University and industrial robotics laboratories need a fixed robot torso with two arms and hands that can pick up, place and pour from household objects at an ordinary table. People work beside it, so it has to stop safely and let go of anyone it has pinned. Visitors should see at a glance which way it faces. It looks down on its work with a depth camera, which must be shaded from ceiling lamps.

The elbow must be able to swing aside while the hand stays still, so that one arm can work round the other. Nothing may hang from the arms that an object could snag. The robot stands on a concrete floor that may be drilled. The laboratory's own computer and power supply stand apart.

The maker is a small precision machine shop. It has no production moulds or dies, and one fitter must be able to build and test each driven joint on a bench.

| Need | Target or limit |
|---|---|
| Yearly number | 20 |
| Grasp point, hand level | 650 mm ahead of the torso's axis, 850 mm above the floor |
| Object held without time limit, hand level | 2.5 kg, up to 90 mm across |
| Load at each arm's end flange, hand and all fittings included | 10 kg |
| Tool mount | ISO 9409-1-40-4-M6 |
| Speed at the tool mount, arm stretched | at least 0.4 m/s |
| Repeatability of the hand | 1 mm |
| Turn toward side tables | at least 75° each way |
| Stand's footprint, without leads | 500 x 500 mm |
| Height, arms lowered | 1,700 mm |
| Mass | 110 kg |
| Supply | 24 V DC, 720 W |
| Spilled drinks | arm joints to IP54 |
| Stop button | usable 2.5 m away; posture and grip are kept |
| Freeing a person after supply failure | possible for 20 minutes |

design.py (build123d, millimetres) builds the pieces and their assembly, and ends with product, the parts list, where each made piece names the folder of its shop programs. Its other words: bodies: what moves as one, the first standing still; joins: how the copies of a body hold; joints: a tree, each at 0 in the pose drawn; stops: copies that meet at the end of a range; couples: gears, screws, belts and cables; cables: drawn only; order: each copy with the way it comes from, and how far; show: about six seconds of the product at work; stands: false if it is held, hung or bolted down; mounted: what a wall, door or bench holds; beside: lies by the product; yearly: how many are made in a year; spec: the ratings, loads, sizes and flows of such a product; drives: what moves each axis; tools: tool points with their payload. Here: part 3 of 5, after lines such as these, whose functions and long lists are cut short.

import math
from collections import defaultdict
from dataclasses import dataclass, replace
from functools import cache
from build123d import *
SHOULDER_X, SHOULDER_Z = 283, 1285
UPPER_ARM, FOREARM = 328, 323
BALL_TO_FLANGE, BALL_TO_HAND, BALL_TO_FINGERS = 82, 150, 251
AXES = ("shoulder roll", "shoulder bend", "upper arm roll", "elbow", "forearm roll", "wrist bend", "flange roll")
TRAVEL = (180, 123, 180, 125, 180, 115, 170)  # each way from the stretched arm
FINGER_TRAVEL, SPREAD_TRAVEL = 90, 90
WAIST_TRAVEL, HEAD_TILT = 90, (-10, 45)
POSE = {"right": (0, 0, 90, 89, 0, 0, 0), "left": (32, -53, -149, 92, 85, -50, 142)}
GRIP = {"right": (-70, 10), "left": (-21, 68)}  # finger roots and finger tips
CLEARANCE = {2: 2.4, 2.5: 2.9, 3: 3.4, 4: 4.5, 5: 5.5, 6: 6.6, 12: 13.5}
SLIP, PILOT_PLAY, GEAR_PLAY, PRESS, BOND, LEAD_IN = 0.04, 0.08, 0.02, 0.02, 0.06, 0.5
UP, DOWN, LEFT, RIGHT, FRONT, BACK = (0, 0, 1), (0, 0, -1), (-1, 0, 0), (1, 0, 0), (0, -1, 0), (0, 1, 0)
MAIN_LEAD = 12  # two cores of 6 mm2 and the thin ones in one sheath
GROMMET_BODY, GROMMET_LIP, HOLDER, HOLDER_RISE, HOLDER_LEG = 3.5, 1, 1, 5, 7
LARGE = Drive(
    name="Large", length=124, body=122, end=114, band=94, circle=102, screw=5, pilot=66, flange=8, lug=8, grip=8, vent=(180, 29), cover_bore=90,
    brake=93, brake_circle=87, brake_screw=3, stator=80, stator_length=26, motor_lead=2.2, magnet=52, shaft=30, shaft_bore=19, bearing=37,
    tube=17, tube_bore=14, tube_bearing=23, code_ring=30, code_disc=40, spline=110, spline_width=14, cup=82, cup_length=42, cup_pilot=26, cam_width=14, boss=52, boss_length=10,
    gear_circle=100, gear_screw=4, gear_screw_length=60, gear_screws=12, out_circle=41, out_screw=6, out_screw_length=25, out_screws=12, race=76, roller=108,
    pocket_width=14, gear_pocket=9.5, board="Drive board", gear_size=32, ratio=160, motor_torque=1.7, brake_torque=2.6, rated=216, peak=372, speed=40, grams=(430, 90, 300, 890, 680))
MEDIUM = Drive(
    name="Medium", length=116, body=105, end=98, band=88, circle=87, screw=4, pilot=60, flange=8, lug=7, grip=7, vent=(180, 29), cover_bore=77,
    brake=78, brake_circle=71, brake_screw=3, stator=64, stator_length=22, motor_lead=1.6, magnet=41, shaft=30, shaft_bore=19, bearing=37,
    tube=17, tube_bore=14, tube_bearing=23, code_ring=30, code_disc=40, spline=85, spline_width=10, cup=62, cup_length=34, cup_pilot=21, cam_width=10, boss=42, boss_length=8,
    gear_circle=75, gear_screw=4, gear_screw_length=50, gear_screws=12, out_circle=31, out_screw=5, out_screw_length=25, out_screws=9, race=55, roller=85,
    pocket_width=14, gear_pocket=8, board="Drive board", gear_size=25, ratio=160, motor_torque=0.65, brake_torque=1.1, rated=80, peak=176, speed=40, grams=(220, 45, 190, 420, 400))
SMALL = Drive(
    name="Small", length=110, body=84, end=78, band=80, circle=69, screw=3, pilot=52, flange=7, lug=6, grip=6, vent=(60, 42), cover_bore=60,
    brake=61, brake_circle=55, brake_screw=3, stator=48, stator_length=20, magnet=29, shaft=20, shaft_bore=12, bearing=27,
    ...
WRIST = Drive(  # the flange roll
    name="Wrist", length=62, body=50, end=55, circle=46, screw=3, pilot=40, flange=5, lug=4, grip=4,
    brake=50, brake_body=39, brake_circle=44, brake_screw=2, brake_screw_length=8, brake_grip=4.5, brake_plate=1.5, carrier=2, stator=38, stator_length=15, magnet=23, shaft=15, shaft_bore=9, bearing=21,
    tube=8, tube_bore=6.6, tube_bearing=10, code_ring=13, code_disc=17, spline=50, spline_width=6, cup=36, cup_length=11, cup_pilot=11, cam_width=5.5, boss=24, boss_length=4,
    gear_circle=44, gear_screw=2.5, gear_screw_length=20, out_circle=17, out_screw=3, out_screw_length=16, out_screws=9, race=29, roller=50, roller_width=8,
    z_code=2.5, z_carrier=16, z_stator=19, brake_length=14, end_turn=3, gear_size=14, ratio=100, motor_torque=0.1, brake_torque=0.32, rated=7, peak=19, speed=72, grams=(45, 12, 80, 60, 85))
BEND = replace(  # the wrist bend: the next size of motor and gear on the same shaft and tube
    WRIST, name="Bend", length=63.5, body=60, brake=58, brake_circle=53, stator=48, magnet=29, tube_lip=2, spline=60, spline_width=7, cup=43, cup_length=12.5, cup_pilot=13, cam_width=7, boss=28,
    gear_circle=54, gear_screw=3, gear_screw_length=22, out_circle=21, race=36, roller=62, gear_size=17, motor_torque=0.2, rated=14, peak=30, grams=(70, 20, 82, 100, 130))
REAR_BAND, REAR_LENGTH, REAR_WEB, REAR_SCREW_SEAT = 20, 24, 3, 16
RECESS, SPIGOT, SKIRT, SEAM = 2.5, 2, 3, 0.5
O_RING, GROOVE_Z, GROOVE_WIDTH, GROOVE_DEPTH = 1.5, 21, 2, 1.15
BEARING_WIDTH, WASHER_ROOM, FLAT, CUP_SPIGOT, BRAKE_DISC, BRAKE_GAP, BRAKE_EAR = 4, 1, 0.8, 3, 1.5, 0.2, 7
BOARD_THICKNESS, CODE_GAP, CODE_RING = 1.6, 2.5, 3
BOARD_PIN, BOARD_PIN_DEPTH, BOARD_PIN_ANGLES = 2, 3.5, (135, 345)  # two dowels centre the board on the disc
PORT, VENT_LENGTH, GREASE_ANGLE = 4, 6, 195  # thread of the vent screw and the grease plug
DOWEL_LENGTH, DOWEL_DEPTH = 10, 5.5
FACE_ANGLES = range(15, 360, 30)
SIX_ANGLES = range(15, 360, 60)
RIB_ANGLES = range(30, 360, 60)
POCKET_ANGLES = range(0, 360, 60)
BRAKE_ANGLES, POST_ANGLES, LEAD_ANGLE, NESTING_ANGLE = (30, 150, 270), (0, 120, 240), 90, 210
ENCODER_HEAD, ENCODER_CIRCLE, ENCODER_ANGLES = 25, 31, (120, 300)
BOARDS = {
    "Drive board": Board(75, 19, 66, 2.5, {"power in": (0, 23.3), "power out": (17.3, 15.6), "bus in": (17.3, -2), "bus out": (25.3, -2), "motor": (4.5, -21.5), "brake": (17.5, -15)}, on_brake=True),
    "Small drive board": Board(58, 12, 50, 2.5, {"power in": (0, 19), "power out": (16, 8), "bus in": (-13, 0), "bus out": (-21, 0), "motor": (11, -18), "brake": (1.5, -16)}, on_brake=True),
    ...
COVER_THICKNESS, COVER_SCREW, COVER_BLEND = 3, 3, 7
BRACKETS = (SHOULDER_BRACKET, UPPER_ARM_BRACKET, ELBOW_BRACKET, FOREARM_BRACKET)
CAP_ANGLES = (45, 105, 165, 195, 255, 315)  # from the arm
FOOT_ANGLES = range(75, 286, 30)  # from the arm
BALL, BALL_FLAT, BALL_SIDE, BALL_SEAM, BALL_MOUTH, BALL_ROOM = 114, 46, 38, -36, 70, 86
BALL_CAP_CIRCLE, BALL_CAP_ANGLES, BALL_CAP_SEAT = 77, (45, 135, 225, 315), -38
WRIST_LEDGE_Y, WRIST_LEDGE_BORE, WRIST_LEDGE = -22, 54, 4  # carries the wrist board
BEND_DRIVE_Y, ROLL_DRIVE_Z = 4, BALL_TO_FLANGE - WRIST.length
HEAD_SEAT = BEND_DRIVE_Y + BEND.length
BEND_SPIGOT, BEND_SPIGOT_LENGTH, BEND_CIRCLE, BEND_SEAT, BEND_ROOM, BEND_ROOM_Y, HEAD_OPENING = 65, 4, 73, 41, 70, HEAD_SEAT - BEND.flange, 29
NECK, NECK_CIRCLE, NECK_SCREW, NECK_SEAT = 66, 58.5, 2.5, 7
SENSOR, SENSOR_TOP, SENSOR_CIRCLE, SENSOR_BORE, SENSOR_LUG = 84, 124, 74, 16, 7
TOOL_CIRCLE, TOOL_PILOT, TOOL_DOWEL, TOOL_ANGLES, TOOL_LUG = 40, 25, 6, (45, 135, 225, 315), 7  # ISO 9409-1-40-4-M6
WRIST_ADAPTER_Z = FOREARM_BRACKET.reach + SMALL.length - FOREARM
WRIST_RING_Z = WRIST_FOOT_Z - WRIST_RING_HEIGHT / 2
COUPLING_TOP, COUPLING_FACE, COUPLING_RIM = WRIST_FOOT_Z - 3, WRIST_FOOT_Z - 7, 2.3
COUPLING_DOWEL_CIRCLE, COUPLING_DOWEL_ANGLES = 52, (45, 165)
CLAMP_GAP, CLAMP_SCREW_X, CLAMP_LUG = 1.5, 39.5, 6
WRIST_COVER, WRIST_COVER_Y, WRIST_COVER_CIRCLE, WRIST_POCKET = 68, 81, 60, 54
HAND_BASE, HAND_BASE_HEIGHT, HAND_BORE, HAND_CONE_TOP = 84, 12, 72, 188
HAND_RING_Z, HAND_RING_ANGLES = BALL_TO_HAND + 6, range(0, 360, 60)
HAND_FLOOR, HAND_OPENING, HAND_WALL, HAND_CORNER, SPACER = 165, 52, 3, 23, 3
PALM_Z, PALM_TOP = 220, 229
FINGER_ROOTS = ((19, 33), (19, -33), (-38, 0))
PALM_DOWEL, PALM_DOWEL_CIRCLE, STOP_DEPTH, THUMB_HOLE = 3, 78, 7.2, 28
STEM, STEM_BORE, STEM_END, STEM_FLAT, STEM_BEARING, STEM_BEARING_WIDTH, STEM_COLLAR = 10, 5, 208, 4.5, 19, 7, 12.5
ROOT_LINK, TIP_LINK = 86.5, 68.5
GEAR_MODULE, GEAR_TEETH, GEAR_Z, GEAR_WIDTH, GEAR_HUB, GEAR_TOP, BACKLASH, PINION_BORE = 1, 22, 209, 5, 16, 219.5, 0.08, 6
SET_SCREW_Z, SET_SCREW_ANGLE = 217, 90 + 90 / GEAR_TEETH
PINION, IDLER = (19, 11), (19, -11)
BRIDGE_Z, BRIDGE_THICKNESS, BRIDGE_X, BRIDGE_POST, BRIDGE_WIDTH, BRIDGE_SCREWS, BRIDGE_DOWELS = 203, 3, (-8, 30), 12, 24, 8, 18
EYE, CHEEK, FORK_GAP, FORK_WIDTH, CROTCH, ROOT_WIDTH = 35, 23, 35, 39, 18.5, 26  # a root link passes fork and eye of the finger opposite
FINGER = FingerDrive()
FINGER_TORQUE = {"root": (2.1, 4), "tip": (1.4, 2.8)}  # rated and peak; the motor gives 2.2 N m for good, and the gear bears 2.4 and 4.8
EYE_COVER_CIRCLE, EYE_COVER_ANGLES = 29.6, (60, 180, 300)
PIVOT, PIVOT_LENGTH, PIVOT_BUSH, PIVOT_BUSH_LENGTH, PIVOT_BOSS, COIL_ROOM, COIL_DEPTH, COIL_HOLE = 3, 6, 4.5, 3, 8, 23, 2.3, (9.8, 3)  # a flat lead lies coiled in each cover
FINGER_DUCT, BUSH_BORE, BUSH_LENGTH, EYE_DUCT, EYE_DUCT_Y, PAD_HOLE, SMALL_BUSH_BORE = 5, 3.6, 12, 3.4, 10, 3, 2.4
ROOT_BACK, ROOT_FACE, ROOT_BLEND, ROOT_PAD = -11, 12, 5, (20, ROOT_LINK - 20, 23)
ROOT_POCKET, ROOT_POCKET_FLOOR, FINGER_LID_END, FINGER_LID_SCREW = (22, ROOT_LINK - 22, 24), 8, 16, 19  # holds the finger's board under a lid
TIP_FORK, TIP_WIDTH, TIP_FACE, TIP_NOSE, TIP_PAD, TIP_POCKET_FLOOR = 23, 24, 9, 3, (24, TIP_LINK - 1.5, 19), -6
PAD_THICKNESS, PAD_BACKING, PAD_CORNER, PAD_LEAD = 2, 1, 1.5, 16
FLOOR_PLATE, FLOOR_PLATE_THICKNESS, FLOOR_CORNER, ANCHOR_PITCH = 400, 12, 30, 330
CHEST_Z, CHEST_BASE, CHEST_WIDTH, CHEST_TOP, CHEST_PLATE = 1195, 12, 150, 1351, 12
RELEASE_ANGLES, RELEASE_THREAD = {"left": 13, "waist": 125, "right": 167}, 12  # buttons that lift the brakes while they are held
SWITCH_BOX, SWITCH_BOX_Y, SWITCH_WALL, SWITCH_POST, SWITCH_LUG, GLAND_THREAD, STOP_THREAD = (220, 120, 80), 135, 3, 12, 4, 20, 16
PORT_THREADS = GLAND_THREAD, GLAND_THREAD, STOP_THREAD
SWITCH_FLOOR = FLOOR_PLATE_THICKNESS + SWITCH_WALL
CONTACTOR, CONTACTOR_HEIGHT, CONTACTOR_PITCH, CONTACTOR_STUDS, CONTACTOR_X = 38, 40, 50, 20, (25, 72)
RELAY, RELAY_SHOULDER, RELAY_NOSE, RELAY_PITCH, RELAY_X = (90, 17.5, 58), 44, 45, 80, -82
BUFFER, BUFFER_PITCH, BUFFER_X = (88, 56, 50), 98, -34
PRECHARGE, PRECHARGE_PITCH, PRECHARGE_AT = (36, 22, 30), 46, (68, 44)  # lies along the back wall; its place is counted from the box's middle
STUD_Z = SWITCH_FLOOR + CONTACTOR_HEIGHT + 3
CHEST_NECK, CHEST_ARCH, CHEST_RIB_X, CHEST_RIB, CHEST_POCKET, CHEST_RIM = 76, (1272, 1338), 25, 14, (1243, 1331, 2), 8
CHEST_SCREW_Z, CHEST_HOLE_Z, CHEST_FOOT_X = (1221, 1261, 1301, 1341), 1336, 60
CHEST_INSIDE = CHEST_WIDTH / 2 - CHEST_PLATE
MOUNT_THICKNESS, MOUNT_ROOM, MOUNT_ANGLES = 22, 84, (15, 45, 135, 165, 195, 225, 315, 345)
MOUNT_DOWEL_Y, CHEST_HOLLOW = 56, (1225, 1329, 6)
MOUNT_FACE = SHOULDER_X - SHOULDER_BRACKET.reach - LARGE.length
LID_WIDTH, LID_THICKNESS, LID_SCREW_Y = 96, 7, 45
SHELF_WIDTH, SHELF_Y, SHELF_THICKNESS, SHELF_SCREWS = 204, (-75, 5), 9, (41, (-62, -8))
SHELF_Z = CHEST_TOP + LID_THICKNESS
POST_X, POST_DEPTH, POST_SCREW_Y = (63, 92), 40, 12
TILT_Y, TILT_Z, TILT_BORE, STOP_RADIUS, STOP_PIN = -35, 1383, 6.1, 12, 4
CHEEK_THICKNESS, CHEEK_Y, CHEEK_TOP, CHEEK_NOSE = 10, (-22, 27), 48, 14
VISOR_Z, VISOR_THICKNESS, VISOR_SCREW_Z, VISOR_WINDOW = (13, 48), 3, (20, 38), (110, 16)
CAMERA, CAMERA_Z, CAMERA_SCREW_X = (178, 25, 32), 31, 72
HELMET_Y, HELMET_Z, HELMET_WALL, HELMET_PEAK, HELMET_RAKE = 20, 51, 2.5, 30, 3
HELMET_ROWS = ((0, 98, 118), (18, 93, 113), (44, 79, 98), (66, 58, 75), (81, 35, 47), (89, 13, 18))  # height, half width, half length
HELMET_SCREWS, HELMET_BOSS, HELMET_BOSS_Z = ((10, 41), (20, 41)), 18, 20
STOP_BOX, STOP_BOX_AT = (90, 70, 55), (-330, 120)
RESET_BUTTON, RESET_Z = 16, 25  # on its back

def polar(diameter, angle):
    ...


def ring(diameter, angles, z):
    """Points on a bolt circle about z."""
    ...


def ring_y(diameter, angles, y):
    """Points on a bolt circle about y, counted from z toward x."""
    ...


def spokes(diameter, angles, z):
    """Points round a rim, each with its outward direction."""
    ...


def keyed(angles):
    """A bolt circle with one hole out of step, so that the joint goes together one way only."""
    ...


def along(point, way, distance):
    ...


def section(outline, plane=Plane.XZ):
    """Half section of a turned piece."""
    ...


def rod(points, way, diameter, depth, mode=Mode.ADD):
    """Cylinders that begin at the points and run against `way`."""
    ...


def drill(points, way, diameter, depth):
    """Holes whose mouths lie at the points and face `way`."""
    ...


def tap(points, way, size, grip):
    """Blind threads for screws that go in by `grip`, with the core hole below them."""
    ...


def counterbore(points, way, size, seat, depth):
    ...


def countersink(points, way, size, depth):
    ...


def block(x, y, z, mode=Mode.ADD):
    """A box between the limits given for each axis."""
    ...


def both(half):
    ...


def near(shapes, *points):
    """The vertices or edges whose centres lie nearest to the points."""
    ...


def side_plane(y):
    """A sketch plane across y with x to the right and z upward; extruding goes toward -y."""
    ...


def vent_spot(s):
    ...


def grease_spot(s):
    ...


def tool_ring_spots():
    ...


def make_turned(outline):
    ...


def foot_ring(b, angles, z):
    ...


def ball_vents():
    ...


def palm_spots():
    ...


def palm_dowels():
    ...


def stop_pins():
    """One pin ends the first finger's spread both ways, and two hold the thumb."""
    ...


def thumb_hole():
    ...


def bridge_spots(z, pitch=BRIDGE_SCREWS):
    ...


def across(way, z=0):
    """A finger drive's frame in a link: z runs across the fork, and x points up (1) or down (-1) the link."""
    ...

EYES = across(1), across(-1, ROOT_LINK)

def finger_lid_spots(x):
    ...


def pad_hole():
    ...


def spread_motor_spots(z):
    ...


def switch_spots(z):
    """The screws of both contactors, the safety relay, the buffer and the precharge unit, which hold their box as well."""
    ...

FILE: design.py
def make_release_switch():
    """Its collar stands on z = 0, and guards the button."""
    return make_turned([(0, -16), (RELEASE_THREAD - 2, -16, LEAD_IN), (RELEASE_THREAD - 2, -10), (RELEASE_THREAD, -10, 0.8), (RELEASE_THREAD, 0), (RELEASE_THREAD + 3, 0), (RELEASE_THREAD + 3, 3, LEAD_IN),
                        (RELEASE_THREAD - 2, 3), (RELEASE_THREAD - 2, -2), (0, -2)])


def make_release_button():
    return make_turned([(0, -2), (RELEASE_THREAD - 2, -2), (RELEASE_THREAD - 2, 2.5, LEAD_IN), (0, 2.5)])


def switch_ports():
    """Where the supply comes in, the lead to the waist goes out, and the stop button is plugged in: point and outward direction."""
    (length, width, _), stud = SWITCH_BOX, SWITCH_BOX_Y + CONTACTOR_STUDS / 2
    return ((CONTACTOR_X[0], SWITCH_BOX_Y + width / 2, STUD_Z), BACK), ((length / 2, stud, STUD_Z), RIGHT), ((-length / 2, SWITCH_BOX_Y - 32, SWITCH_FLOOR + 60), LEFT)


def switch_posts(z):
    return [(x, SWITCH_BOX_Y + y, z) for x in both((SWITCH_BOX[0] - SWITCH_POST) / 2) for y in both((SWITCH_BOX[1] - SWITCH_POST) / 2)]


def switch_outline(inset, z):
    with BuildSketch(Plane.XY.offset(z)) as outline:
        with Locations((0, SWITCH_BOX_Y)):
            RectangleRounded(SWITCH_BOX[0] - 2 * inset, SWITCH_BOX[1] - 2 * inset, SWITCH_POST / 2 - inset)
    return outline.sketch


def make_switch_box():
    height, top = SWITCH_BOX[2], FLOOR_PLATE_THICKNESS + SWITCH_BOX[2]
    with BuildPart() as box:
        extrude(switch_outline(0, FLOOR_PLATE_THICKNESS), height)
        extrude(switch_outline(SWITCH_WALL, SWITCH_FLOOR), height, mode=Mode.SUBTRACT)
        rod(switch_posts(top), UP, SWITCH_POST - 1, height)
        drill(switch_posts(top), UP, 4, 10)
        drill(switch_spots(SWITCH_FLOOR), UP, CLEARANCE[4], SWITCH_WALL)
        for (point, way), thread in zip(switch_ports(), PORT_THREADS):
            rod([point], way, thread + 6, 8)
            drill([point], way, thread, 8)
    return box.part


def make_switch_lid():
    top = FLOOR_PLATE_THICKNESS + SWITCH_BOX[2]
    with BuildPart() as lid:
        extrude(switch_outline(0, top), SWITCH_WALL)
        drill(switch_posts(top), DOWN, CLEARANCE[4], SWITCH_WALL)
    return lid.part


def make_gland():
    """Its hexagon stands on z = 0."""
    with BuildPart() as gland:
        revolve(section([(0, -8), (GLAND_THREAD, -8, 0.8), (GLAND_THREAD, 7), (25, 7), (25, 19), (19, 25), (0, 25)]), Axis.Z)
        with BuildSketch():
            RegularPolygon(12, 6, major_radius=False)
        extrude(amount=3.5)
        drill([(0, 0, 25)], UP, MAIN_LEAD, 33)
    return gland.part


def make_buffer():
    length, width, height = BUFFER
    with BuildPart() as buffer:
        for along_y, top in ((BUFFER_PITCH + 10, SWITCH_LUG), (length, height)):
            block(both(width / 2), both(along_y / 2), (0, top))
        drill([(0, y, 0) for y in both(BUFFER_PITCH / 2)], DOWN, CLEARANCE[4], SWITCH_LUG)
    return buffer.part


def make_precharge():
    length, width, height = PRECHARGE
    with BuildPart() as unit:
        for along_x, top in ((PRECHARGE_PITCH + 10, SWITCH_LUG), (length, height)):
            block(both(along_x / 2), both(width / 2), (0, top))
        drill([(x, 0, 0) for x in both(PRECHARGE_PITCH / 2)], DOWN, CLEARANCE[4], SWITCH_LUG)
    return unit.part


def make_contactor():
    with BuildPart() as contactor:
        with BuildSketch():
            SlotCenterToCenter(CONTACTOR_PITCH, 12, rotation=90)
        extrude(amount=SWITCH_LUG)
        rod([(0, 0, 0)], DOWN, CONTACTOR, CONTACTOR_HEIGHT)
        rod([(0, y, CONTACTOR_HEIGHT) for y in both(CONTACTOR_STUDS / 2)], DOWN, 6, 6)
        drill([(0, y, 0) for y in both(CONTACTOR_PITCH / 2)], DOWN, CLEARANCE[4], SWITCH_LUG)
    return contactor.part


def make_relay():
    """A case one module wide to DIN 43880, on its screw lugs."""
    length, width, height = RELAY
    with BuildPart() as relay:
        for along_y, top in ((length, SWITCH_LUG), (RELAY_PITCH - 10, RELAY_SHOULDER), (RELAY_NOSE, height)):
            block(both(width / 2), both(along_y / 2), (0, top))
        drill([(0, y, 0) for y in both(RELAY_PITCH / 2)], DOWN, CLEARANCE[4], SWITCH_LUG)
    return relay.part


def make_stop_box():
    length, width, height = STOP_BOX
    with BuildPart() as box:
        with BuildSketch():
            RectangleRounded(length, width, 16)
        extrude(amount=height)
        chamfer(box.faces().sort_by(Axis.Z)[-1].edges(), 12)
        drill([(0, 0, height)], UP, 22, 10)
        drill([(0, width / 2, RESET_Z)], BACK, RESET_BUTTON, 10)
    return box.part


def make_reset_button():
    with BuildPart() as button:
        rod([(0, STOP_BOX[1] / 2 + 2, RESET_Z)], BACK, RESET_BUTTON, 12)
    return button.part


def make_stop_button():
    z = STOP_BOX[2]
    return make_turned([(0, z - 10), (22, z - 10), (22, z + 14), (40, z + 14), (40, z + 20), ("arc", 22, z + 25), (0, z + 26)])


# ---------------------------------------------------------------- chest
def chest_foot_spots(z):
    return [(x, y, z) for x in both(CHEST_FOOT_X) for y in both(CHEST_INSIDE + CHEST_PLATE / 2)]


def mount_dowels():
    return [(x, y, CHEST_Z + CHEST_BASE) for x in both(CHEST_RIB_X) for y in both(MOUNT_DOWEL_Y)]


def make_chest_base():
    s, top = LARGE, CHEST_Z + CHEST_BASE
    with BuildPart() as base:
        block(both(CHEST_WIDTH / 2), both(CHEST_WIDTH / 2), (CHEST_Z, top))
        rod([(0, 0, CHEST_Z)], UP, s.pilot - PILOT_PLAY, SPIGOT)
        drill([(0, 0, top)], UP, s.opening, CHEST_BASE + SPIGOT)
        counterbore(ring(s.circle, FACE_ANGLES, top), UP, s.screw, CHEST_BASE - s.lug + 2, CHEST_BASE)
        drill(ring(s.circle, [0], top), UP, s.dowel + 0.05, CHEST_BASE)
        counterbore(chest_foot_spots(CHEST_Z), DOWN, 5, 5.5, CHEST_BASE)
        drill(mount_dowels(), UP, s.dowel, DOWEL_DEPTH)
    return base.part


def arch(inset, z0, z1):
    """The chest plate's arch, drawn in by `inset`, between two heights."""
    half, neck, (spring, crown) = CHEST_WIDTH / 2, CHEST_NECK / 2, CHEST_ARCH
    radius = ((half - neck) ** 2 + (crown - spring) ** 2) / (2 * (half - neck))
    with BuildSketch(mode=Mode.PRIVATE) as outline:
        with Locations((half - radius, spring)):
            Circle(radius - inset)
        with Locations((radius - half, spring)):
            Circle(radius - inset, mode=Mode.INTERSECT)
        with Locations((0, spring)):
            Rectangle(2 * (half - inset), spring, align=(Align.CENTER, Align.MAX))
        with Locations((0, z0)):
            Rectangle(CHEST_WIDTH, z1 - z0, align=(Align.CENTER, Align.MIN), mode=Mode.INTERSECT)
    return outline.sketch


def chest_screw_spots():
    return [(x, -CHEST_WIDTH / 2, z) for x in both(CHEST_RIB_X) for z in CHEST_SCREW_Z]


def make_chest_plate():
    """Front plate; the back plate is the same piece turned round."""
    z0, face = CHEST_Z + CHEST_BASE, Plane.XZ.offset(CHEST_WIDTH / 2)
    with BuildPart() as plate:
        with BuildSketch(face) as outline:
            add(arch(0, z0, CHEST_ARCH[1]))
            with Locations((0, z0)):
                Rectangle(CHEST_NECK, CHEST_TOP - z0, align=(Align.CENTER, Align.MIN))
            fillet(near(outline.vertices(), *[(x, CHEST_ARCH[1]) for x in both(CHEST_NECK / 2)]), 7)
        extrude(amount=-CHEST_PLATE)
        for (low, high, depth), rib, level in ((CHEST_POCKET, CHEST_RIB, 0), (CHEST_HOLLOW, MOUNT_THICKNESS + 2, CHEST_PLATE - CHEST_HOLLOW[2])):
            with BuildSketch(face.offset(-level)):
                add(arch(CHEST_RIM, low, high))
                with Locations(*[(x, SHOULDER_Z) for x in both(CHEST_RIB_X)]):
                    Rectangle(rib, CHEST_WIDTH, mode=Mode.SUBTRACT)
                offset(amount=-3.5, kind=Kind.INTERSECTION)
                offset(amount=3.5)
            extrude(amount=-depth, mode=Mode.SUBTRACT)
        counterbore(chest_screw_spots(), FRONT, 6, 4, CHEST_PLATE)
        drill([(0, -CHEST_WIDTH / 2, CHEST_HOLE_Z)], FRONT, 7, CHEST_PLATE)
        tap([p for p in chest_foot_spots(z0) if p[1] < 0], DOWN, 5, 9.5)
    return plate.part


def make_shoulder_mount():
    """Lies along the shoulder line: z = 0 is the first module's rear face, and x points up."""
    s, inner = LARGE, CHEST_RIB_X - MOUNT_THICKNESS / 2 - MOUNT_FACE
    low, high, middle = CHEST_Z + CHEST_BASE - SHOULDER_Z, CHEST_TOP - SHOULDER_Z, CHEST_RIB_X - MOUNT_FACE
    with BuildPart() as mount:
        block((low, high), both(CHEST_INSIDE), (inner, inner + MOUNT_THICKNESS))
        rod([(0, 0, 0)], UP, s.end + 4, -inner)
        rod([(0, 0, 0)], DOWN, s.pilot - PILOT_PLAY, SPIGOT)
        drill([(0, 0, inner)], DOWN, MOUNT_ROOM, -inner - s.lug)
        drill([(0, 0, inner)], DOWN, s.opening, SPIGOT - inner)
        counterbore(ring(s.circle, MOUNT_ANGLES, inner), DOWN, s.screw, -inner - s.lug, -inner)
        drill(ring(s.circle, [0], 0), UP, s.dowel + 0.05, DOWEL_LENGTH - DOWEL_DEPTH + 0.5)
        for way in (FRONT, BACK):
            tap([(z - SHOULDER_Z, way[1] * CHEST_INSIDE, middle) for z in CHEST_SCREW_Z], way, 6, 8)
        tap([(high, y, middle) for y in both(LID_SCREW_Y / 2)], RIGHT, 5, 7)
        drill([(low, y, middle) for y in both(MOUNT_DOWEL_Y)], LEFT, s.dowel + 0.05, DOWEL_LENGTH - DOWEL_DEPTH + 0.5)
    return mount.part


def lid_spots():
    return [(x, y, SHELF_Z) for x in both(CHEST_RIB_X) for y in both(LID_SCREW_Y / 2)]


def shelf_spots(z):
    return [(x, y, z) for x in both(SHELF_SCREWS[0]) for y in SHELF_SCREWS[1]]


def make_chest_lid():
    with BuildPart() as lid:
        block(both(LID_WIDTH / 2), both(CHEST_WIDTH / 2), (CHEST_TOP, SHELF_Z))
        countersink(lid_spots(), UP, 5, LID_THICKNESS)
        drill(shelf_spots(SHELF_Z), UP, 5, LID_THICKNESS)
    return lid.part

def post_spots(side, z):
    return [(side * sum(POST_X) / 2, TILT_Y + y, z) for y in both(POST_SCREW_Y)]


def make_shelf():
    top = SHELF_Z + SHELF_THICKNESS
    with BuildPart() as shelf:
        with BuildSketch(Plane.XY.offset(SHELF_Z)):
            with Locations((0, sum(SHELF_Y) / 2)):
                RectangleRounded(SHELF_WIDTH, SHELF_Y[1] - SHELF_Y[0], 3)
        extrude(amount=SHELF_THICKNESS)
        drill(shelf_spots(top), UP, CLEARANCE[5], SHELF_THICKNESS)
        counterbore(post_spots(-1, SHELF_Z) + post_spots(1, SHELF_Z), DOWN, 4, 4.5, SHELF_THICKNESS)
    return shelf.part


# ---------------------------------------------------------------- head, about its tilt axis x
def stop_spot(angle):
    """(y, z) on the circle of the tilt stop; 0 lies behind the axis."""
    return polar(2 * STOP_RADIUS, angle)


def make_head_post():
    low, half = SHELF_Z + SHELF_THICKNESS - TILT_Z, (POST_X[1] - POST_X[0]) / 2
    with BuildPart() as post:
        with BuildSketch(Plane.YZ) as side:
            Polygon((-POST_DEPTH / 2, low), (POST_DEPTH / 2, low), (POST_DEPTH / 2, 2), (7, 9), (-7, 9), (-POST_DEPTH / 2, -5), align=None)
            fillet(side.vertices().filter_by_position(Axis.Y, low + 1, 10), 5)
        extrude(amount=half, both=True)
        drill([(half, 0, 0)], RIGHT, 6, 2 * half)
        drill([(half, *stop_spot(0))], RIGHT, STOP_PIN - PRESS, 2 * half)
        tap([(0, y, low) for y in both(POST_SCREW_Y)], DOWN, 4, 5.5)
    return post.part


def make_head_cheek():
    half, (front, back) = CHEEK_THICKNESS / 2, CHEEK_Y
    with BuildPart() as cheek:
        with BuildSketch(Plane.YZ) as side:
            Polygon((front, CHEEK_TOP), (front, 6), (-8, -CHEEK_NOSE + 1), (14, -CHEEK_NOSE + 1), (back, 14), (back, CHEEK_TOP), align=None)
            fillet(side.vertices().filter_by_position(Axis.Y, -CHEEK_NOSE, 20), 8)
            SlotArc(Edge.make_circle(STOP_RADIUS, start_angle=-HEAD_TILT[1], end_angle=-HEAD_TILT[0]), STOP_PIN + 0.1, mode=Mode.SUBTRACT)
        extrude(amount=half, both=True)
        drill([(half, 0, 0)], RIGHT, TILT_BORE, CHEEK_THICKNESS)
        drill([(half, y, z) for y, z in HELMET_SCREWS], RIGHT, CLEARANCE[4], CHEEK_THICKNESS)
        tap([(0, front, z) for z in VISOR_SCREW_Z], FRONT, 4, 7)
    return cheek.part


def visor_spots():
    """Where the plate is screwed to the cheeks, and where the camera is screwed to it."""
    return [(x, z) for x in both(POST_X[1] + CHEEK_THICKNESS / 2) for z in VISOR_SCREW_Z], [(x, CAMERA_Z) for x in both(CAMERA_SCREW_X)]


def make_camera_plate():
    with BuildPart() as plate:
        with BuildSketch():
            with Locations((0, sum(VISOR_Z) / 2)):
                RectangleRounded(2 * (POST_X[1] + CHEEK_THICKNESS) + 2, VISOR_Z[1] - VISOR_Z[0], 2)
            with Locations((0, CAMERA_Z)):
                SlotOverall(*VISOR_WINDOW, mode=Mode.SUBTRACT)
            with Locations(*sum(visor_spots(), [])):
                Circle(CLEARANCE[4] / 2, mode=Mode.SUBTRACT)
        extrude(amount=VISOR_THICKNESS)
    return plate.part


def make_camera():
    length, depth, height = CAMERA
    with BuildPart() as camera:
        with BuildSketch(side_plane(CHEEK_Y[0] + depth)):
            with Locations((0, CAMERA_Z)):
                RectangleRounded(length, height, 8)
        extrude(amount=depth)
        drill([(x, CHEEK_Y[0], CAMERA_Z) for x in (-40, 0, 35)], FRONT, 12, 2)
        drill([(x, CHEEK_Y[0], z) for x, z in visor_spots()[1]], FRONT, 4, 9)
    return camera.part


@cache
def helmet_dome(wall):
    with BuildPart() as dome:
        for height, half_width, half_length in HELMET_ROWS:
            sink = wall * height / HELMET_ROWS[-1][0] - (0 if height else -wall)
            with BuildSketch(Plane.XY.offset(HELMET_Z + height - sink)):
                with Locations((0, HELMET_Y)):
                    Ellipse(half_width - wall, half_length - wall)
        loft()
    return dome.part


def make_helmet():
    _, half_width, half_length = HELMET_ROWS[0]
    with BuildPart() as shell:
        add(helmet_dome(0))
        with BuildSketch(Plane.YZ):
            with Locations((HELMET_Y, HELMET_Z)):
                Ellipse(half_length - 2, HELMET_ROWS[-1][0] + 5)
            with Locations((HELMET_Y, HELMET_Z + 20)):
                Rectangle(3 * half_length, 2 * half_length, align=(Align.CENTER, Align.MIN), mode=Mode.INTERSECT)
        extrude(amount=11, both=True, taper=20)
        with BuildSketch(Plane.XY.offset(HELMET_Z - 1)):
            with Locations((0, HELMET_Y)):
                Ellipse(half_width + 6, half_length + 6)
            with Locations((0, HELMET_Y - HELMET_PEAK - 22)):
                Ellipse(half_width - 10, half_length - 18)
        extrude(amount=4)
        rod([(0, HELMET_Y - half_length, HELMET_Z + HELMET_BOSS_Z)], FRONT, HELMET_BOSS, 20)
        add(helmet_dome(HELMET_WALL), mode=Mode.SUBTRACT)
    with BuildPart() as helmet:
        add(shell.part.rotate(Axis((0, HELMET_Y, HELMET_Z), RIGHT), -HELMET_RAKE))
        for side in both(1):
            block((side * (POST_X[1] - 7), side * POST_X[1]), (HELMET_SCREWS[0][0] - 5, HELMET_SCREWS[1][0] + 5), (HELMET_SCREWS[0][1] - 6, HELMET_Z + 19))
            drill([(side * POST_X[1], y, z) for y, z in HELMET_SCREWS], (side, 0, 0), 4, 7)
    return helmet.part


def make_clamp_lever():
    """Its hub bears on z = 0, and its handle points along x."""
    with BuildPart() as lever:
        revolve(section([(0, -25), (6, -25, 0.7), (6, 0), (13, 0), (13, 5), (15, 8), (15, 26, 2), (0, 26)]), Axis.Z)
        for x, z, across, high in ((3, 19, 11, 11), (26, 24, 9, 7), (46, 29, 11, 6)):
            with BuildSketch(Plane.YZ.offset(x)):
                with Locations((0, z)):
                    RectangleRounded(across, high, 2.5)
        loft()
    return lever.part


# ---------------------------------------------------------------- layout: where each copy stands, and what it moves with
places, bodies = defaultdict(list), defaultdict(list, base=[])
joins, joints, couples, drives, tools, stops, cables = [], [], [], [], [], [], []  # glue on a round seat is retaining compound, which lets go with heat
WORLD = Location()


def at(frame, point=(0, 0, 0)):
    return [round(v, 4) for v in (frame * Pos(*point)).position]


def toward(frame, way):
    return [round(v, 6) for v in ((frame * Pos(*way)).position - frame.position).normalized()]


def frame_at(origin, x, z):
    return Location(Plane(origin, x_dir=x, z_dir=z))


def put(piece, frame, body):
    """Places one more copy of a piece, and gives its name."""
    places[piece].append(frame)
    bodies[body].append(name := f"{piece}-{len(places[piece])}")
    return name


def step(names, frame, way, travel):
    return {"put": [names] if isinstance(names, str) else names, "from": toward(frame, way), "travel": travel}


def fit(piece, frame, body, way, travel, place=WORLD):
    """Places a copy, and gives the step that brings it there."""
    return step(put(piece, frame * place, body), frame, way, travel)


def group(name, steps, frame, way, travel):
    return [{"group": name, "steps": steps}, step("@" + name, frame, way, travel)]


def screws(size, length, frame, points, way, body, kind="Screw"):
    """Screws whose heads bear at the points, and the step that drives them."""
    return step([put(f"{kind} M{size}x{length}", frame * Location(Plane(p, z_dir=way)), body) for p in points], frame, way, length + 2)


def from_below(size, length, points, body):
    """Screws under an overhang of the stand, which are brought in from the side."""
    return [{"put": screws(size, length, WORLD, [(x, y, z)], DOWN, body)["put"], "path": [[0, 0, -length - 10], [2 * x, 2 * y, 0]]} for x, y, z in points]


def dowel(size, frame, point, way, body, into, depth=DOWEL_DEPTH):
    """A dowel pressed into a face, of which a short end stands out."""
    place = frame * Location(Plane(along(point, way, -depth), z_dir=way))
    joins.append([name := put(f"Dowel {size}x{DOWEL_LENGTH}", place, body), into, "press"])
    return step(name, frame, way, DOWEL_LENGTH)


def bearing(kind, frame, inner_body, outer_body):
    return [put(f"Bearing {kind} inner ring", frame, inner_body), put(f"Bearing {kind} outer ring", frame, outer_body)]


def hinge(name, on, moves, frame, way, limits=None, **more):
    joints.append({"name": name, "type": "hinge", "on": on, "moves": moves, "at": at(frame), "axis": toward(frame, way), **({"range": list(limits)} if limits else {}), **more})


def first(action):
    return action["put"][0]


BEARINGS = {"6706": (30, 37, 4), "6704": (20, 27, 4), "6702": (15, 21, 4), "6703": (17, 23, 4), "6700": (10, 15, 4), "6705": (25, 32, 4), "683": (3, 7, 3),
            "3800": (STEM, STEM_BEARING, STEM_BEARING_WIDTH)}
BEARING_BY_BORE = {size[0]: kind for kind, size in BEARINGS.items() if size[2] == BEARING_WIDTH}


def shared(s):
    """Large and medium modules share their encoders and wave washers; the two wrist drives share their shafts and tubes as well."""
    return {MEDIUM: LARGE, BEND: WRIST}.get(s, s).name


def motor_and_gear(s, joint, housing, output, fixed, turning, gear_housing, sense):
    """Motor, brake, encoders, gear and output bearing of one drive, as steps. `sense` is -1 where the housing moves and the output stands."""
    rotor, n, core = f"{joint} rotor", s.name, s.name if s.board else shared(s)
    shaft, magnets = put(f"{core} rotor shaft", housing, rotor), put(f"{n} magnet ring", housing, rotor)
    front = bearing(BEARING_BY_BORE[s.shaft], housing * Pos(0, 0, s.z_wall), rotor, fixed)
    rear = bearing(BEARING_BY_BORE[s.shaft], housing * Pos(0, 0, s.z_carrier), rotor, fixed)
    if s.board:
        support = bearing(BEARING_BY_BORE[s.tube], housing * Pos(0, 0, s.z_cam - BEARING_WIDTH), turning, rotor)
    else:
        support = [put("Tube bush", housing, rotor)]
    rotor_steps = [{"put": [shaft]}, step(magnets, housing, DOWN, 55), step(front, housing, UP, 25), step(support, housing, UP, 6)]
    case, stator = put(f"{n} motor housing", housing, fixed), put(f"{n} stator", housing, fixed)
    brake = [put(f"{n} brake", housing, fixed), put(f"{n} brake disc", housing, rotor), put(f"{n} brake hub", housing, rotor)]
    code_disc, code_ring = put(f"{shared(s)} rotor encoder ring", housing, rotor), put(f"{shared(s)} output encoder ring", output, turning)
    gear = [put(f"{n} wave generator", housing, rotor), put(f"{n} flexspline", output, turning), put(f"{n} circular spline", housing, fixed)]
    rollers = [put(f"{n} output bearing inner ring", output, turning), put(f"{n} output bearing outer ring", housing, fixed)]
    seal, tube = put(f"{n} lip seal", housing, fixed), put(f"{core} cable tube", output, turning)
    joins.extend([[magnets, shaft, "glue"], [front[0], shaft, "press"], [rear[0], shaft, "press"], [support[-1], shaft, "glue" if s.board else "press"], [stator, case, "glue"],
                  [brake[2], shaft, "glue"], [code_disc, shaft, "glue"], [gear[0], shaft, "glue"], [seal, rollers[1], "press"], [tube, rollers[0], "glue"], [code_ring, tube, "press"]])
    hinge(rotor, fixed, rotor, housing, UP)
    couples.append({"follows": rotor, "drive": joint, "ratio": -s.ratio * sense, "between": gear[:2], "unit": True})
    drives.append({"joint": joint, "by": [stator, magnets], "rated": s.rated, "peak": s.peak, "speed": s.speed, "brake": True})
    steps = [{"put": [case]}, fit(f"{shared(s)} wave washer", housing, fixed, DOWN, 50, Pos(0, 0, s.z_washer)), step(stator, housing, DOWN, 60), *group(rotor, rotor_steps, housing, DOWN, 80),
             fit(f"{n} brake carrier", housing, fixed, DOWN, 30), step(rear, housing, DOWN, 25), step(brake, housing, DOWN, 30),
             screws(s.brake_screw, s.brake_screw_length, housing, ring(s.brake_circle, BRAKE_ANGLES, s.z_brake_heads), DOWN, fixed), step(code_disc, housing, DOWN, 12),
             step(gear, housing, UP, 25), fit(gear_housing, housing, fixed, UP, 45),
             *group(f"{joint} output bearing", [{"put": rollers}, step(tube, housing, DOWN, 20)], housing, UP, s.length), step(seal, housing, UP, 8),
             screws(s.gear_screw, s.gear_screw_length, housing, ring(s.gear_circle, s.gear_angles, s.z_heads), UP, fixed), step(code_ring, housing, DOWN, 12)]
    return steps


def output_side(s, piece, output, turning):
    """The output flange, screwed through the bearing to the flexspline."""
    return [fit(piece, output, turning, UP, 12), screws(s.out_screw, s.out_screw_length, output, ring(s.out_circle, s.out_angles, s.z_floor), UP, turning)]


def plug(s, name):
    """Where a socket of a module's board lies in the module."""
    x, y = BOARDS[s.board].plugs[name]
    return x, -y


def clocking(s, sense):
    """How the grommets are turned: the power lead lies on the side away from its socket. Where the housing moves, the leads come in through the tube."""
    x, y = plug(s, "power out" if sense > 0 else "power in") if s.board else (0, 1)
    return math.degrees(math.atan2(y, x))


def grommets(s, housing, fixed, turning, sense, angle, seats):
    """One grommet stands with the housing and one turns with the output; in the middle of the joint's travel the leads lie straight between them."""
    ends = ((fixed, s.z_holder, 0, DOWN), (turning, s.z_grommet, sense * angle, UP))
    steps = [fit(s.grommet.name, housing, body, way, 8, Pos(0, 0, z) * Rot(0, 0, clocking(s, sense) + twist)) for body, z, twist, way in ends]
    joins.extend([first(action), seat, kind] for action, seat, kind in zip(steps, seats, ("snap", "press")))
    return steps


def module(s, joint, housing, output, fixed, turning, sense=1, angle=0):
    """A complete rotary module, as steps."""
    steps = motor_and_gear(s, joint, housing, output, fixed, turning, f"{s.name} gear housing", sense)
    front, rear = output_side(s, f"{s.name} output flange", output, turning), put(f"{s.name} rear housing", housing, fixed)
    ports = [screws(PORT, length, housing, [p], way, fixed, kind) for ((p, way),), length, kind in ((vent_spot(s), VENT_LENGTH, "Screw"), (grease_spot(s), PORT, "Set screw"))]
    o_ring = {"put": [put(f"{s.name} O-ring", housing * Pos(0, 0, GROOVE_Z + GROOVE_WIDTH / 2), fixed)], "in_place": "opened"}
    circle, brake, feet = BOARDS[s.board].circle, f"{s.name} brake-{len(places[f'{s.name} brake'])}", POST_ANGLES[1:]
    board = [*(dowel(BOARD_PIN, housing, p, DOWN, fixed, brake, BOARD_PIN_DEPTH) for p in ring(circle, BOARD_PIN_ANGLES, s.z_brake)),
             fit(s.board, housing, fixed, DOWN, 8, Pos(0, 0, s.z_board) * Rot(180, 0, 0)), screws(2.5, 6, housing, ring(circle, POST_ANGLES[:1], s.z_sockets), DOWN, fixed),
             step([put("Long spacer", housing * Pos(*p), fixed) for p in ring(circle, feet, s.z_holder + HOLDER)], housing, DOWN, 8),
             holder := fit(f"{shared(s)} lead holder", housing, fixed, DOWN, 8, Pos(0, 0, s.z_holder)), screws(2.5, 12, housing, ring(circle, feet, s.z_holder), DOWN, fixed, "Button screw")]
    module_cables(s, housing, fixed)
    return [*steps, *front, *ports, *board, *grommets(s, housing, fixed, turning, sense, angle, (first(holder), first(front[0]))),
            *group(f"{joint} rear housing", [{"put": [rear]}, o_ring], housing, DOWN, 30),
            screws(s.screw, REAR_LENGTH - REAR_SCREW_SEAT + s.grip + s.grip % 2, housing, ring(s.circle, RIB_ANGLES, REAR_SCREW_SEAT), DOWN, fixed),
            dowel(s.dowel, housing, (s.circle / 2, 0, 0), DOWN, fixed, rear), dowel(s.dowel, output, (s.circle / 2, 0, s.length), UP, turning, first(front[0]))]


def foot_screws(b, frame, body):
    return screws(b.foot.screw, b.foot.lug + b.foot.grip, frame, foot_ring(b, FOOT_ANGLES, b.z_lug), DOWN, body)


def close_cap(b, frame, body):
    """Screws the cap to its module, and puts the cover on."""
    c = b.cover
    return [screws(b.cap.screw, b.cap.lug + b.cap.grip, frame, ring_y(b.cap.circle, CAP_ANGLES, b.y_cap + b.cap.lug), BACK, body),
            fit(f"{b.cap.name} cover", frame, body, BACK, 10, frame_at((0, b.y_top, 0), LEFT, BACK)),
            screws(COVER_SCREW, 8, frame, [(x, b.y_top + COVER_THICKNESS, z) for x, z in c.spots], BACK, body, "Countersunk screw")]


def limits(k, pose):
    return -TRAVEL[k] - pose[k], TRAVEL[k] - pose[k]


def arm_frames(side):
    """The shoulder's frame and those of the seven links: z runs out along the arm, and y is the bend axis."""
    q, out = POSE[side], 1 if side == "left" else -1
    frames = [frame_at((out * SHOULDER_X, 0, SHOULDER_Z), (0, out, 0), (out, 0, 0))]
    for k, length in enumerate((0, 0, UPPER_ARM, 0, FOREARM, 0, 0)):
        frames.append(frames[-1] * Pos(0, 0, length) * (Rot(0, q[k], 0) if k % 2 else Rot(0, 0, q[k])))
    return frames


LINKS = ("shoulder", "upper arm", "elbow link", "forearm", "wrist link", "ball", "hand")


def arm(side):
    """From the first module's output to the finger tips, as steps."""
    f, body, joint = arm_frames(side), ["chest", *(f"{side} {link}" for link in LINKS)], [f"{side} {axis}" for axis in AXES]
    for k in range(7):
        hinge(joint[k], body[k], body[k + 1], f[k + 1], BACK if k % 2 else UP, limits(k, POSE[side]))
    steps, stations = [], []
    for k, (inner, outer) in ((1, BRACKETS[:2]), (3, BRACKETS[2:])):
        s, roll = inner.cap, outer.foot
        inner_frame, outer_frame = f[k] * Rot(0, 180, 0), f[k + 1] * Rot(0, 0, 180)
        housing, output = (frame * frame_at((0, -inner.y_cap, 0), x, BACK) for frame, x in ((f[k + 1], UP), (f[k], DOWN)))
        roll_housing = f[k + 1] * Pos(0, 0, outer.reach) * Rot(0, 0, -90)
        roll_output = f[k + 1] * Pos(0, 0, outer.reach) * Rot(0, 0, 90 + POSE[side][k + 1])
        steps += [fit(inner.name, inner_frame, body[k], DOWN, 30), foot_screws(inner, inner_frame, body[k]),
                  *group(joint[k], module(s, joint[k], housing, output, body[k + 1], body[k], -1, POSE[side][k]), f[k], FRONT, 140), *close_cap(inner, inner_frame, body[k])]
        limb = [*module(roll, joint[k + 1], roll_housing, roll_output, body[k + 1], body[k + 2], 1, POSE[side][k + 1]), fit(outer.name, outer_frame, body[k + 1], DOWN, 30), foot_screws(outer, outer_frame, body[k + 1])]
        steps += [*group(joint[k + 1], limb, f[k], FRONT, 140), *close_cap(outer, outer_frame, body[k + 1])]
        stations.append((inner, inner_frame, housing, outer, outer_frame, roll_housing))
    steps += wrist(side, f, body, joint)
    arm_cables(side, f, body, stations)
    links = places["Finger root link"]  # the last is this hand's thumb
    tools.extend([{"on": f"Tool flange-{len(places['Tool flange'])}", "at": at(f[7], (0, 0, BALL_TO_FLANGE)), "payload_kg": ARM_KG - HAND_KG},
                  {"on": f"Finger root link-{len(links)}", "at": at(links[-1], (ROOT_FACE + PAD_THICKNESS, 0, ROOT_LINK / 2)), "payload_kg": GRASP_KG}])
    return steps


# An arm carries one of two loads, not both: its own rating at the flange, of which hand, sensor and adapter are a part, asks 12 of the wrist bend's 14 N m;
# what a level hand holds for good between its root pads asks 13.
ARM_KG, HAND_KG, GRASP_KG = 10, 2.7, 2.5
BALL_IN_LINK = frame_at((0, 0, 0), RIGHT, BACK)
BEND_DRIVE = frame_at((0, BEND_DRIVE_Y, 0), RIGHT, BACK) * Rot(0, 0, -90 - NESTING_ANGLE)
ROLL_DRIVE = Pos(0, 0, ROLL_DRIVE_Z) * Rot(0, 0, 90 - NESTING_ANGLE)
WRIST_BOARD_IN_BALL = frame_at((0, 0, WRIST_LEDGE_Y - SPACER), BACK, DOWN)  # its sockets face the ball's mouth


def wrist_drive(s, joint, housing, output, fixed, turning, gear_housing, flange, sense, angle):
    """The steps of a wrist drive, and those of its output side."""
    steps = [*motor_and_gear(s, joint, housing, output, fixed, turning, gear_housing, sense), head := fit("Wrist encoder head", housing, fixed, DOWN, 8),
             screws(2, 6, housing, ring(ENCODER_CIRCLE, ENCODER_ANGLES, 0), DOWN, fixed)]
    front = output_side(s, flange, output, turning)
    near_grommet, far_grommet = grommets(s, housing, fixed, turning, sense, angle, (first(head), first(front[0])))
    return [*steps, near_grommet], [*front, far_grommet]


def board_on_spacers(name, frame, body, travel):
    b = BOARDS[name]
    return [step([put("Spacer", frame * Pos(x, y, -SPACER), body) for x, y in b.spots], frame, UP, travel), fit(name, frame, body, UP, travel),
            screws(b.screw, 8, frame, [(x, y, BOARD_THICKNESS) for x, y in b.spots], UP, body)]


def coupling(frame, link):
    """Adapter, wrist bracket, and the ring that clamps them together."""
    adapter, halves = frame * Rot(0, 0, 90), (frame * Rot(0, 0, 90), frame * Rot(0, 0, 270))
    base, bracket = fit("Wrist adapter", adapter, link, UP, 20), fit("Wrist bracket", frame, link, UP, 20)
    clamps = [fit("Coupling clamp", half, link, BACK, 50) for half in halves]
    joins.extend([first(clamp), first(flange), "clamp"] for clamp in clamps for flange in (base, bracket))
    return [base, screws(SMALL.screw, SMALL.lug + SMALL.grip, adapter, ring(SMALL.circle, SIX_ANGLES, WRIST_ADAPTER_Z + SMALL.lug), UP, link),
            *(dowel(4, adapter, p, UP, link, first(base)) for p in ring(COUPLING_DOWEL_CIRCLE, COUPLING_DOWEL_ANGLES, COUPLING_FACE)), bracket, *clamps,
            *(screws(4, 16, half, [(CLAMP_SCREW_X, CLAMP_GAP / 2 + CLAMP_LUG, WRIST_RING_Z)], BACK, link) for half in halves)]


def wrist(side, f, body, joint):
    """The board goes in over the leads when the ball is on its bracket, and the cap closes the ball when they are all plugged."""
    link, ball, hand_body = body[5:]
    s, shell, steps = WRIST, f[6] * BALL_IN_LINK, coupling(f[5], link)
    bend, bend_output = f[6] * BEND_DRIVE, f[5] * frame_at((0, BEND_DRIVE_Y, 0), UP, BACK)
    roll, roll_output = f[6] * ROLL_DRIVE, f[7] * Pos(0, 0, ROLL_DRIVE_Z)
    bend_steps, bend_front = wrist_drive(BEND, joint[5], bend, bend_output, ball, link, "Wrist bend housing", "Wrist output flange", -1, POSE[side][5])
    roll_steps, roll_front = wrist_drive(s, joint[6], roll, roll_output, ball, hand_body, "Wrist neck", "Tool flange", 1, POSE[side][6])
    ball_steps = [{"put": [put("Wrist ball", shell, ball)]}, *group(joint[5], bend_steps + bend_front, bend, UP, 60),
                  screws(3, 8, bend, ring(BEND_CIRCLE, RIB_ANGLES, BEND_SEAT - BEND_DRIVE_Y), UP, ball), *group(joint[6], roll_steps, roll, UP, 45),
                  screws(NECK_SCREW, NECK_SEAT + 5, roll, ring(NECK_CIRCLE, POCKET_ANGLES, BALL_FLAT - ROLL_DRIVE_Z + NECK_SEAT), UP, ball),
                  *roll_front, *(screws(4, 6, roll_output, [p], way, hand_body) for p, way in tool_ring_spots())]
    cover = f[5] * frame_at((0, 0, 0), UP, BACK)
    steps += [*group(f"{side} ball", ball_steps, f[5], FRONT, 110), screws(s.screw, s.lug + s.grip, f[5], ring_y(s.circle, keyed(SIX_ANGLES), HEAD_SEAT + s.lug), BACK, link),
              fit("Wrist cover", cover, link, UP, 10), screws(2.5, 6, cover, ring(WRIST_COVER_CIRCLE, POST_ANGLES, WRIST_COVER_Y + 2), UP, link),
              *board_on_spacers("Wrist board", shell * WRIST_BOARD_IN_BALL, ball, 20), fit("Ball cap", shell, ball, DOWN, 20),
              screws(2.5, 6, shell, ring(BALL_CAP_CIRCLE, BALL_CAP_ANGLES, BALL_CAP_SEAT), DOWN, ball), screws(3, 3, shell, [along(p, UP, 1) for p in ball_vents()], DOWN, ball, "Set screw")]
    sensor = put("Force sensor", f[7], hand_body)
    steps += [step(sensor, f[7], UP, 10), screws(4, 14, f[7], ring(SENSOR_CIRCLE, keyed(RIB_ANGLES), BALL_TO_FLANGE + SENSOR_LUG), UP, hand_body),
              dowel(TOOL_DOWEL, f[7], (TOOL_CIRCLE / 2, 0, SENSOR_TOP), UP, hand_body, sensor),
              fit("Hand adapter", f[7], hand_body, UP, 10), screws(6, 16, f[7], ring(TOOL_CIRCLE, TOOL_ANGLES, SENSOR_TOP + TOOL_LUG), UP, hand_body),
              *group(f"{side} hand", hand(side, f[7], hand_body), f[7], UP, 20),
              *(screws(4, 12, f[7], [p], way, hand_body, "Countersunk screw") for p, way in spokes(HAND_BASE - 0.4, keyed(HAND_RING_ANGLES), HAND_RING_Z))]
    wrist_cables(f, body, bend, roll)
    return steps


FINGER_BOARD_IN_LINK = frame_at((ROOT_POCKET_FLOOR - SPACER, 0, ROOT_LINK / 2), UP, LEFT)


def finger_drive(joint, kind, housing, output, link, eye, turning, fork_copy, sense):
    """The steps that build a drive into an eye of the root link, and those that pin and screw its fork to it."""
    s, rotor = FINGER, f"{joint} rotor"
    stator, shaft, magnets = put("Finger stator", housing * Rot(0, 0, 15), link), put("Finger rotor shaft", housing, rotor), put("Finger magnet ring", housing, rotor)
    rear, front = (bearing("683", housing * Pos(0, 0, z), rotor, link) for z in (s.z_rear, s.z_wall))
    cover, bush, sleeve = put("Eye cover", housing, link), put("Pivot bush", housing, link), put("Cover bush", housing * Pos(COIL_HOLE[0], 0, s.z_lid + COIL_DEPTH), link)
    gear = [put("Finger wave generator", housing, rotor), put("Finger flexspline", output, turning), put("Finger circular spline", housing, link)]
    hub, rings = put("Finger hub", output, turning), bearing("6705", housing * Pos(0, 0, s.z_race), turning, link)
    cheek = (FORK_WIDTH - FORK_GAP) / 2
    pins = [fit(f"Dowel {PIVOT}x{PIVOT_LENGTH}", output, turning, way, PIVOT_LENGTH + 2, Pos(0, 0, z)) for z, way in ((-cheek, DOWN), (FORK_GAP + cheek - PIVOT_LENGTH, UP))]
    joins.extend([[stator, eye, "glue"], [magnets, shaft, "glue"], [gear[0], shaft, "glue"], [bush, cover, "press"], [rings[0], hub, "glue"], [rings[1], eye, "glue"],
                  [sleeve, cover, "press"], [rear[0], shaft, "press"], [front[0], shaft, "press"], *([first(pin), fork_copy, "press"] for pin in pins)])
    hinge(rotor, link, rotor, housing, DOWN)
    couples.append({"follows": rotor, "drive": joint, "ratio": -s.ratio * sense, "between": gear[:2], "unit": True})
    drives.append({"joint": joint, "by": [stator, magnets], **dict(zip(("rated", "peak"), FINGER_TORQUE[kind])), "speed": s.speed})
    inside = [step(stator, housing, DOWN, 15), *group(rotor, [{"put": [shaft]}, step(magnets, housing, DOWN, 10), step(rear, housing, DOWN, 5), step(front, housing, UP, 10)], housing, DOWN, 25),
              *group(f"{joint} cover", [{"put": [cover]}, step([bush, sleeve], housing, DOWN, 5)], housing, DOWN, 8),
              screws(2, 6, housing, ring(EYE_COVER_CIRCLE, EYE_COVER_ANGLES, s.z_lid), DOWN, link, "Countersunk screw"),
              step(gear, housing, UP, 18), screws(s.gear_screw, 8, housing, ring(s.gear_circle, s.gear_angles, s.z_cam), UP, link),
              *group(f"{joint} hub", [{"put": [hub]}, step(rings, housing, UP, 6)], housing, UP, 8)]
    return inside, [*pins, *(screws(s.out_screw, 6, output, ring(s.out_circle, s.out_angles[k::2], FORK_GAP + cheek), UP, turning, "Countersunk screw") for k in (0, 1))]


def finger(name, knuckle, knuckle_body, base, angles):
    """The root link gets its two drives and its board, and then goes into both forks."""
    root = base * Rot(0, angles[0], 0)
    tip, root_link, tip_link = root * Pos(0, 0, ROOT_LINK) * Rot(0, angles[1], 0), f"{name} root link", f"{name} tip link"
    for kind, fixed, moving, frame, angle in zip(FINGER_TORQUE, (knuckle_body, root_link), (root_link, tip_link), (root, tip), angles):
        hinge(f"{name} {kind}", fixed, moving, frame, BACK, (-FINGER_TRAVEL - angle, FINGER_TRAVEL - angle))
    eyes, forks = [root * Location(eye) for eye in EYES], (base * Location(across(-1)), tip * Location(across(1)))
    link, end = put("Finger root link", root, root_link), put("Finger tip link", tip, tip_link)
    root_drive, root_fork = finger_drive(f"{name} root", "root", eyes[0], forks[0], root_link, link, knuckle_body, knuckle, -1)
    tip_drive, tip_fork = finger_drive(f"{name} tip", "tip", eyes[1], forks[1], root_link, link, tip_link, end, 1)
    root_pad, tip_pad = fit("Finger root pad", root, root_link, RIGHT, 6), fit("Finger tip pad", tip, tip_link, RIGHT, 14)
    backing, bush = fit("Finger tip backing", tip, tip_link, RIGHT, 6, frame_at((TIP_FACE, 0, 0), BACK, RIGHT)), fit("Cable bush", tip, tip_link, DOWN, BUSH_LENGTH + 2, Pos(0, 0, CROTCH))
    sleeve = fit("Pad bush", root, root_link, RIGHT, 6, frame_at(pad_hole(), UP, LEFT))
    joins.extend([[first(sleeve), link, "press"], [first(root_pad), link, "glue"], [first(backing), end, "glue"], [first(tip_pad), first(backing), "glue"], [first(bush), end, "press"]])
    middle = [{"put": [link]}, *root_drive, *tip_drive, *board_on_spacers("Finger board", root * FINGER_BOARD_IN_LINK, root_link, 22), sleeve, root_pad,
              *group(tip_link, [{"put": [end]}, bush, backing, tip_pad], tip, UP, 35), *tip_fork,
              fit("Finger lid", root, root_link, LEFT, 6, frame_at((ROOT_BACK, 0, 0), UP, LEFT)), screws(2.5, 5, root, finger_lid_spots(ROOT_BACK - PAD_BACKING), LEFT, root_link, "Button screw")]
    lead = finger_cables(root, tip, eyes, forks, knuckle_body, root_link, tip_link)
    return [{"put": [knuckle]}, *group(root_link, middle, base, UP, 40), *root_fork], lead


def set_screw(frame, angle, flat, body):
    """Holds a gear on the flat of its shaft."""
    (point, way), = spokes(2 * (flat + 3 if flat > 3 else flat + 5), [angle], SET_SCREW_Z)
    return screws(3, 3 if flat > 3 else 5, frame, [point], way, body, "Set screw")

def hand(side, f, body):
    shell, palm = put("Hand body", f, body), put("Palm", f, body)
    pins = [dowel(PALM_DOWEL, f, p, UP, body, palm, STOP_DEPTH) for p in stop_pins()]
    steps, knuckle_gears, fingers = [{"put": [palm]}, *pins, *(dowel(PALM_DOWEL, f, p, DOWN, body, palm) for p in bridge_spots(PALM_Z, BRIDGE_DOWELS))], [], []
    for n, (x, y) in enumerate(FINGER_ROOTS, 1):
        name, stem = f"{side} finger {n}", f * Pos(x, y, 0) * Rot(0, 0, 180 if y else 0)
        knuckle_body, base = f"{name} knuckle" if y else body, stem * Pos(0, 0, BALL_TO_FINGERS)
        knuckle = put("Knuckle", base, knuckle_body)
        finger_steps, lead = finger(name, knuckle, knuckle_body, base, GRIP[side])
        if y:
            rings = bearing("3800", stem * Pos(0, 0, PALM_TOP - STEM_BEARING_WIDTH), knuckle_body, body)
            joins.extend([[rings[0], knuckle, "glue"], [rings[1], palm, "glue"]])
            gear = fit("Knuckle gear", stem, knuckle_body, DOWN, 18, Rot(0, 0, 90 - SET_SCREW_ANGLE))
            steps += [step(rings, f, UP, 10), *group(name, finger_steps, f, UP, 25), gear, set_screw(stem, 90, STEM_FLAT, knuckle_body)]
            knuckle_gears.append(first(gear))
            hinge(f"{side} spread" if n == 1 else f"{name} spread", body, knuckle_body, stem, UP, (0, SPREAD_TRAVEL) if n == 1 else (-SPREAD_TRAVEL, 0))
            if n == 1:
                stops.extend({"joint": f"{side} spread", "at": angle, "between": [knuckle, first(pins[0])]} for angle in (0, SPREAD_TRAVEL))
        else:
            steps += [*group(name, finger_steps, f, UP, 25), screws(4, 16, stem, [(0, STEM_FLAT + 16, thumb_hole()[2])], BACK, body, "Set screw")]
        fingers.append(lead)
    quarter = SET_SCREW_ANGLE - 90
    pinion_frame, idler_frame = f * Pos(*PINION, 0) * Rot(0, 0, -quarter), f * Pos(*IDLER, 0) * Rot(0, 0, -quarter)
    motor, shaft = put("Spread motor", f, body), put("Spread motor shaft", pinion_frame * Rot(0, 0, quarter), f"{side} spread pinion")
    pinion, idler = fit("Spread pinion", pinion_frame, f"{side} spread pinion", UP, 15), fit("Spread pinion", idler_frame, f"{side} spread idler", DOWN, 15)
    gearbox = [{"put": [put("Spread motor bridge", f, body)]}, step([motor, shaft], f, DOWN, 20), screws(2, 6, f, spread_motor_spots(BRIDGE_Z + BRIDGE_THICKNESS), UP, body),
               pinion, set_screw(pinion_frame, SET_SCREW_ANGLE, PINION_BORE / 2 - 0.5, f"{side} spread pinion")]
    steps += [idler, fit("Idler pin", f, body, DOWN, 20, Pos(*IDLER, PALM_Z) * Rot(180, 0, 0)), *group(f"{side} spread motor", gearbox, f, DOWN, 20), screws(3, 22, f, bridge_spots(BRIDGE_Z), DOWN, body)]
    hinge(f"{side} spread pinion", body, f"{side} spread pinion", pinion_frame, UP)
    hinge(f"{side} spread idler", body, f"{side} spread idler", idler_frame, UP)
    train = ((f"{side} spread", knuckle_gears[0]), (f"{side} spread pinion", first(pinion)), (f"{side} spread idler", first(idler)), (f"{side} finger 2 spread", knuckle_gears[1]))
    couples.extend({"follows": b[0], "drive": a[0], "ratio": -1, "between": [b[1], a[1]]} for a, b in zip(train, train[1:]))
    drives.append({"joint": f"{side} spread", "by": [motor, shaft], "rated": 0.8, "peak": 1.4, "speed": 80})
    hand_cables(f, body, fingers)
    return [{"put": [shell]}, *(dowel(PALM_DOWEL, f, p, UP, body, shell) for p in palm_dowels()), *board_on_spacers("Hand board", f * Pos(0, 0, HAND_FLOOR + SPACER), body, 60),
            *group(f"{side} palm", steps, f, UP, 75), screws(2.5, 10, f, [(x, y, PALM_TOP - 4) for x, y in palm_spots()], UP, body)]
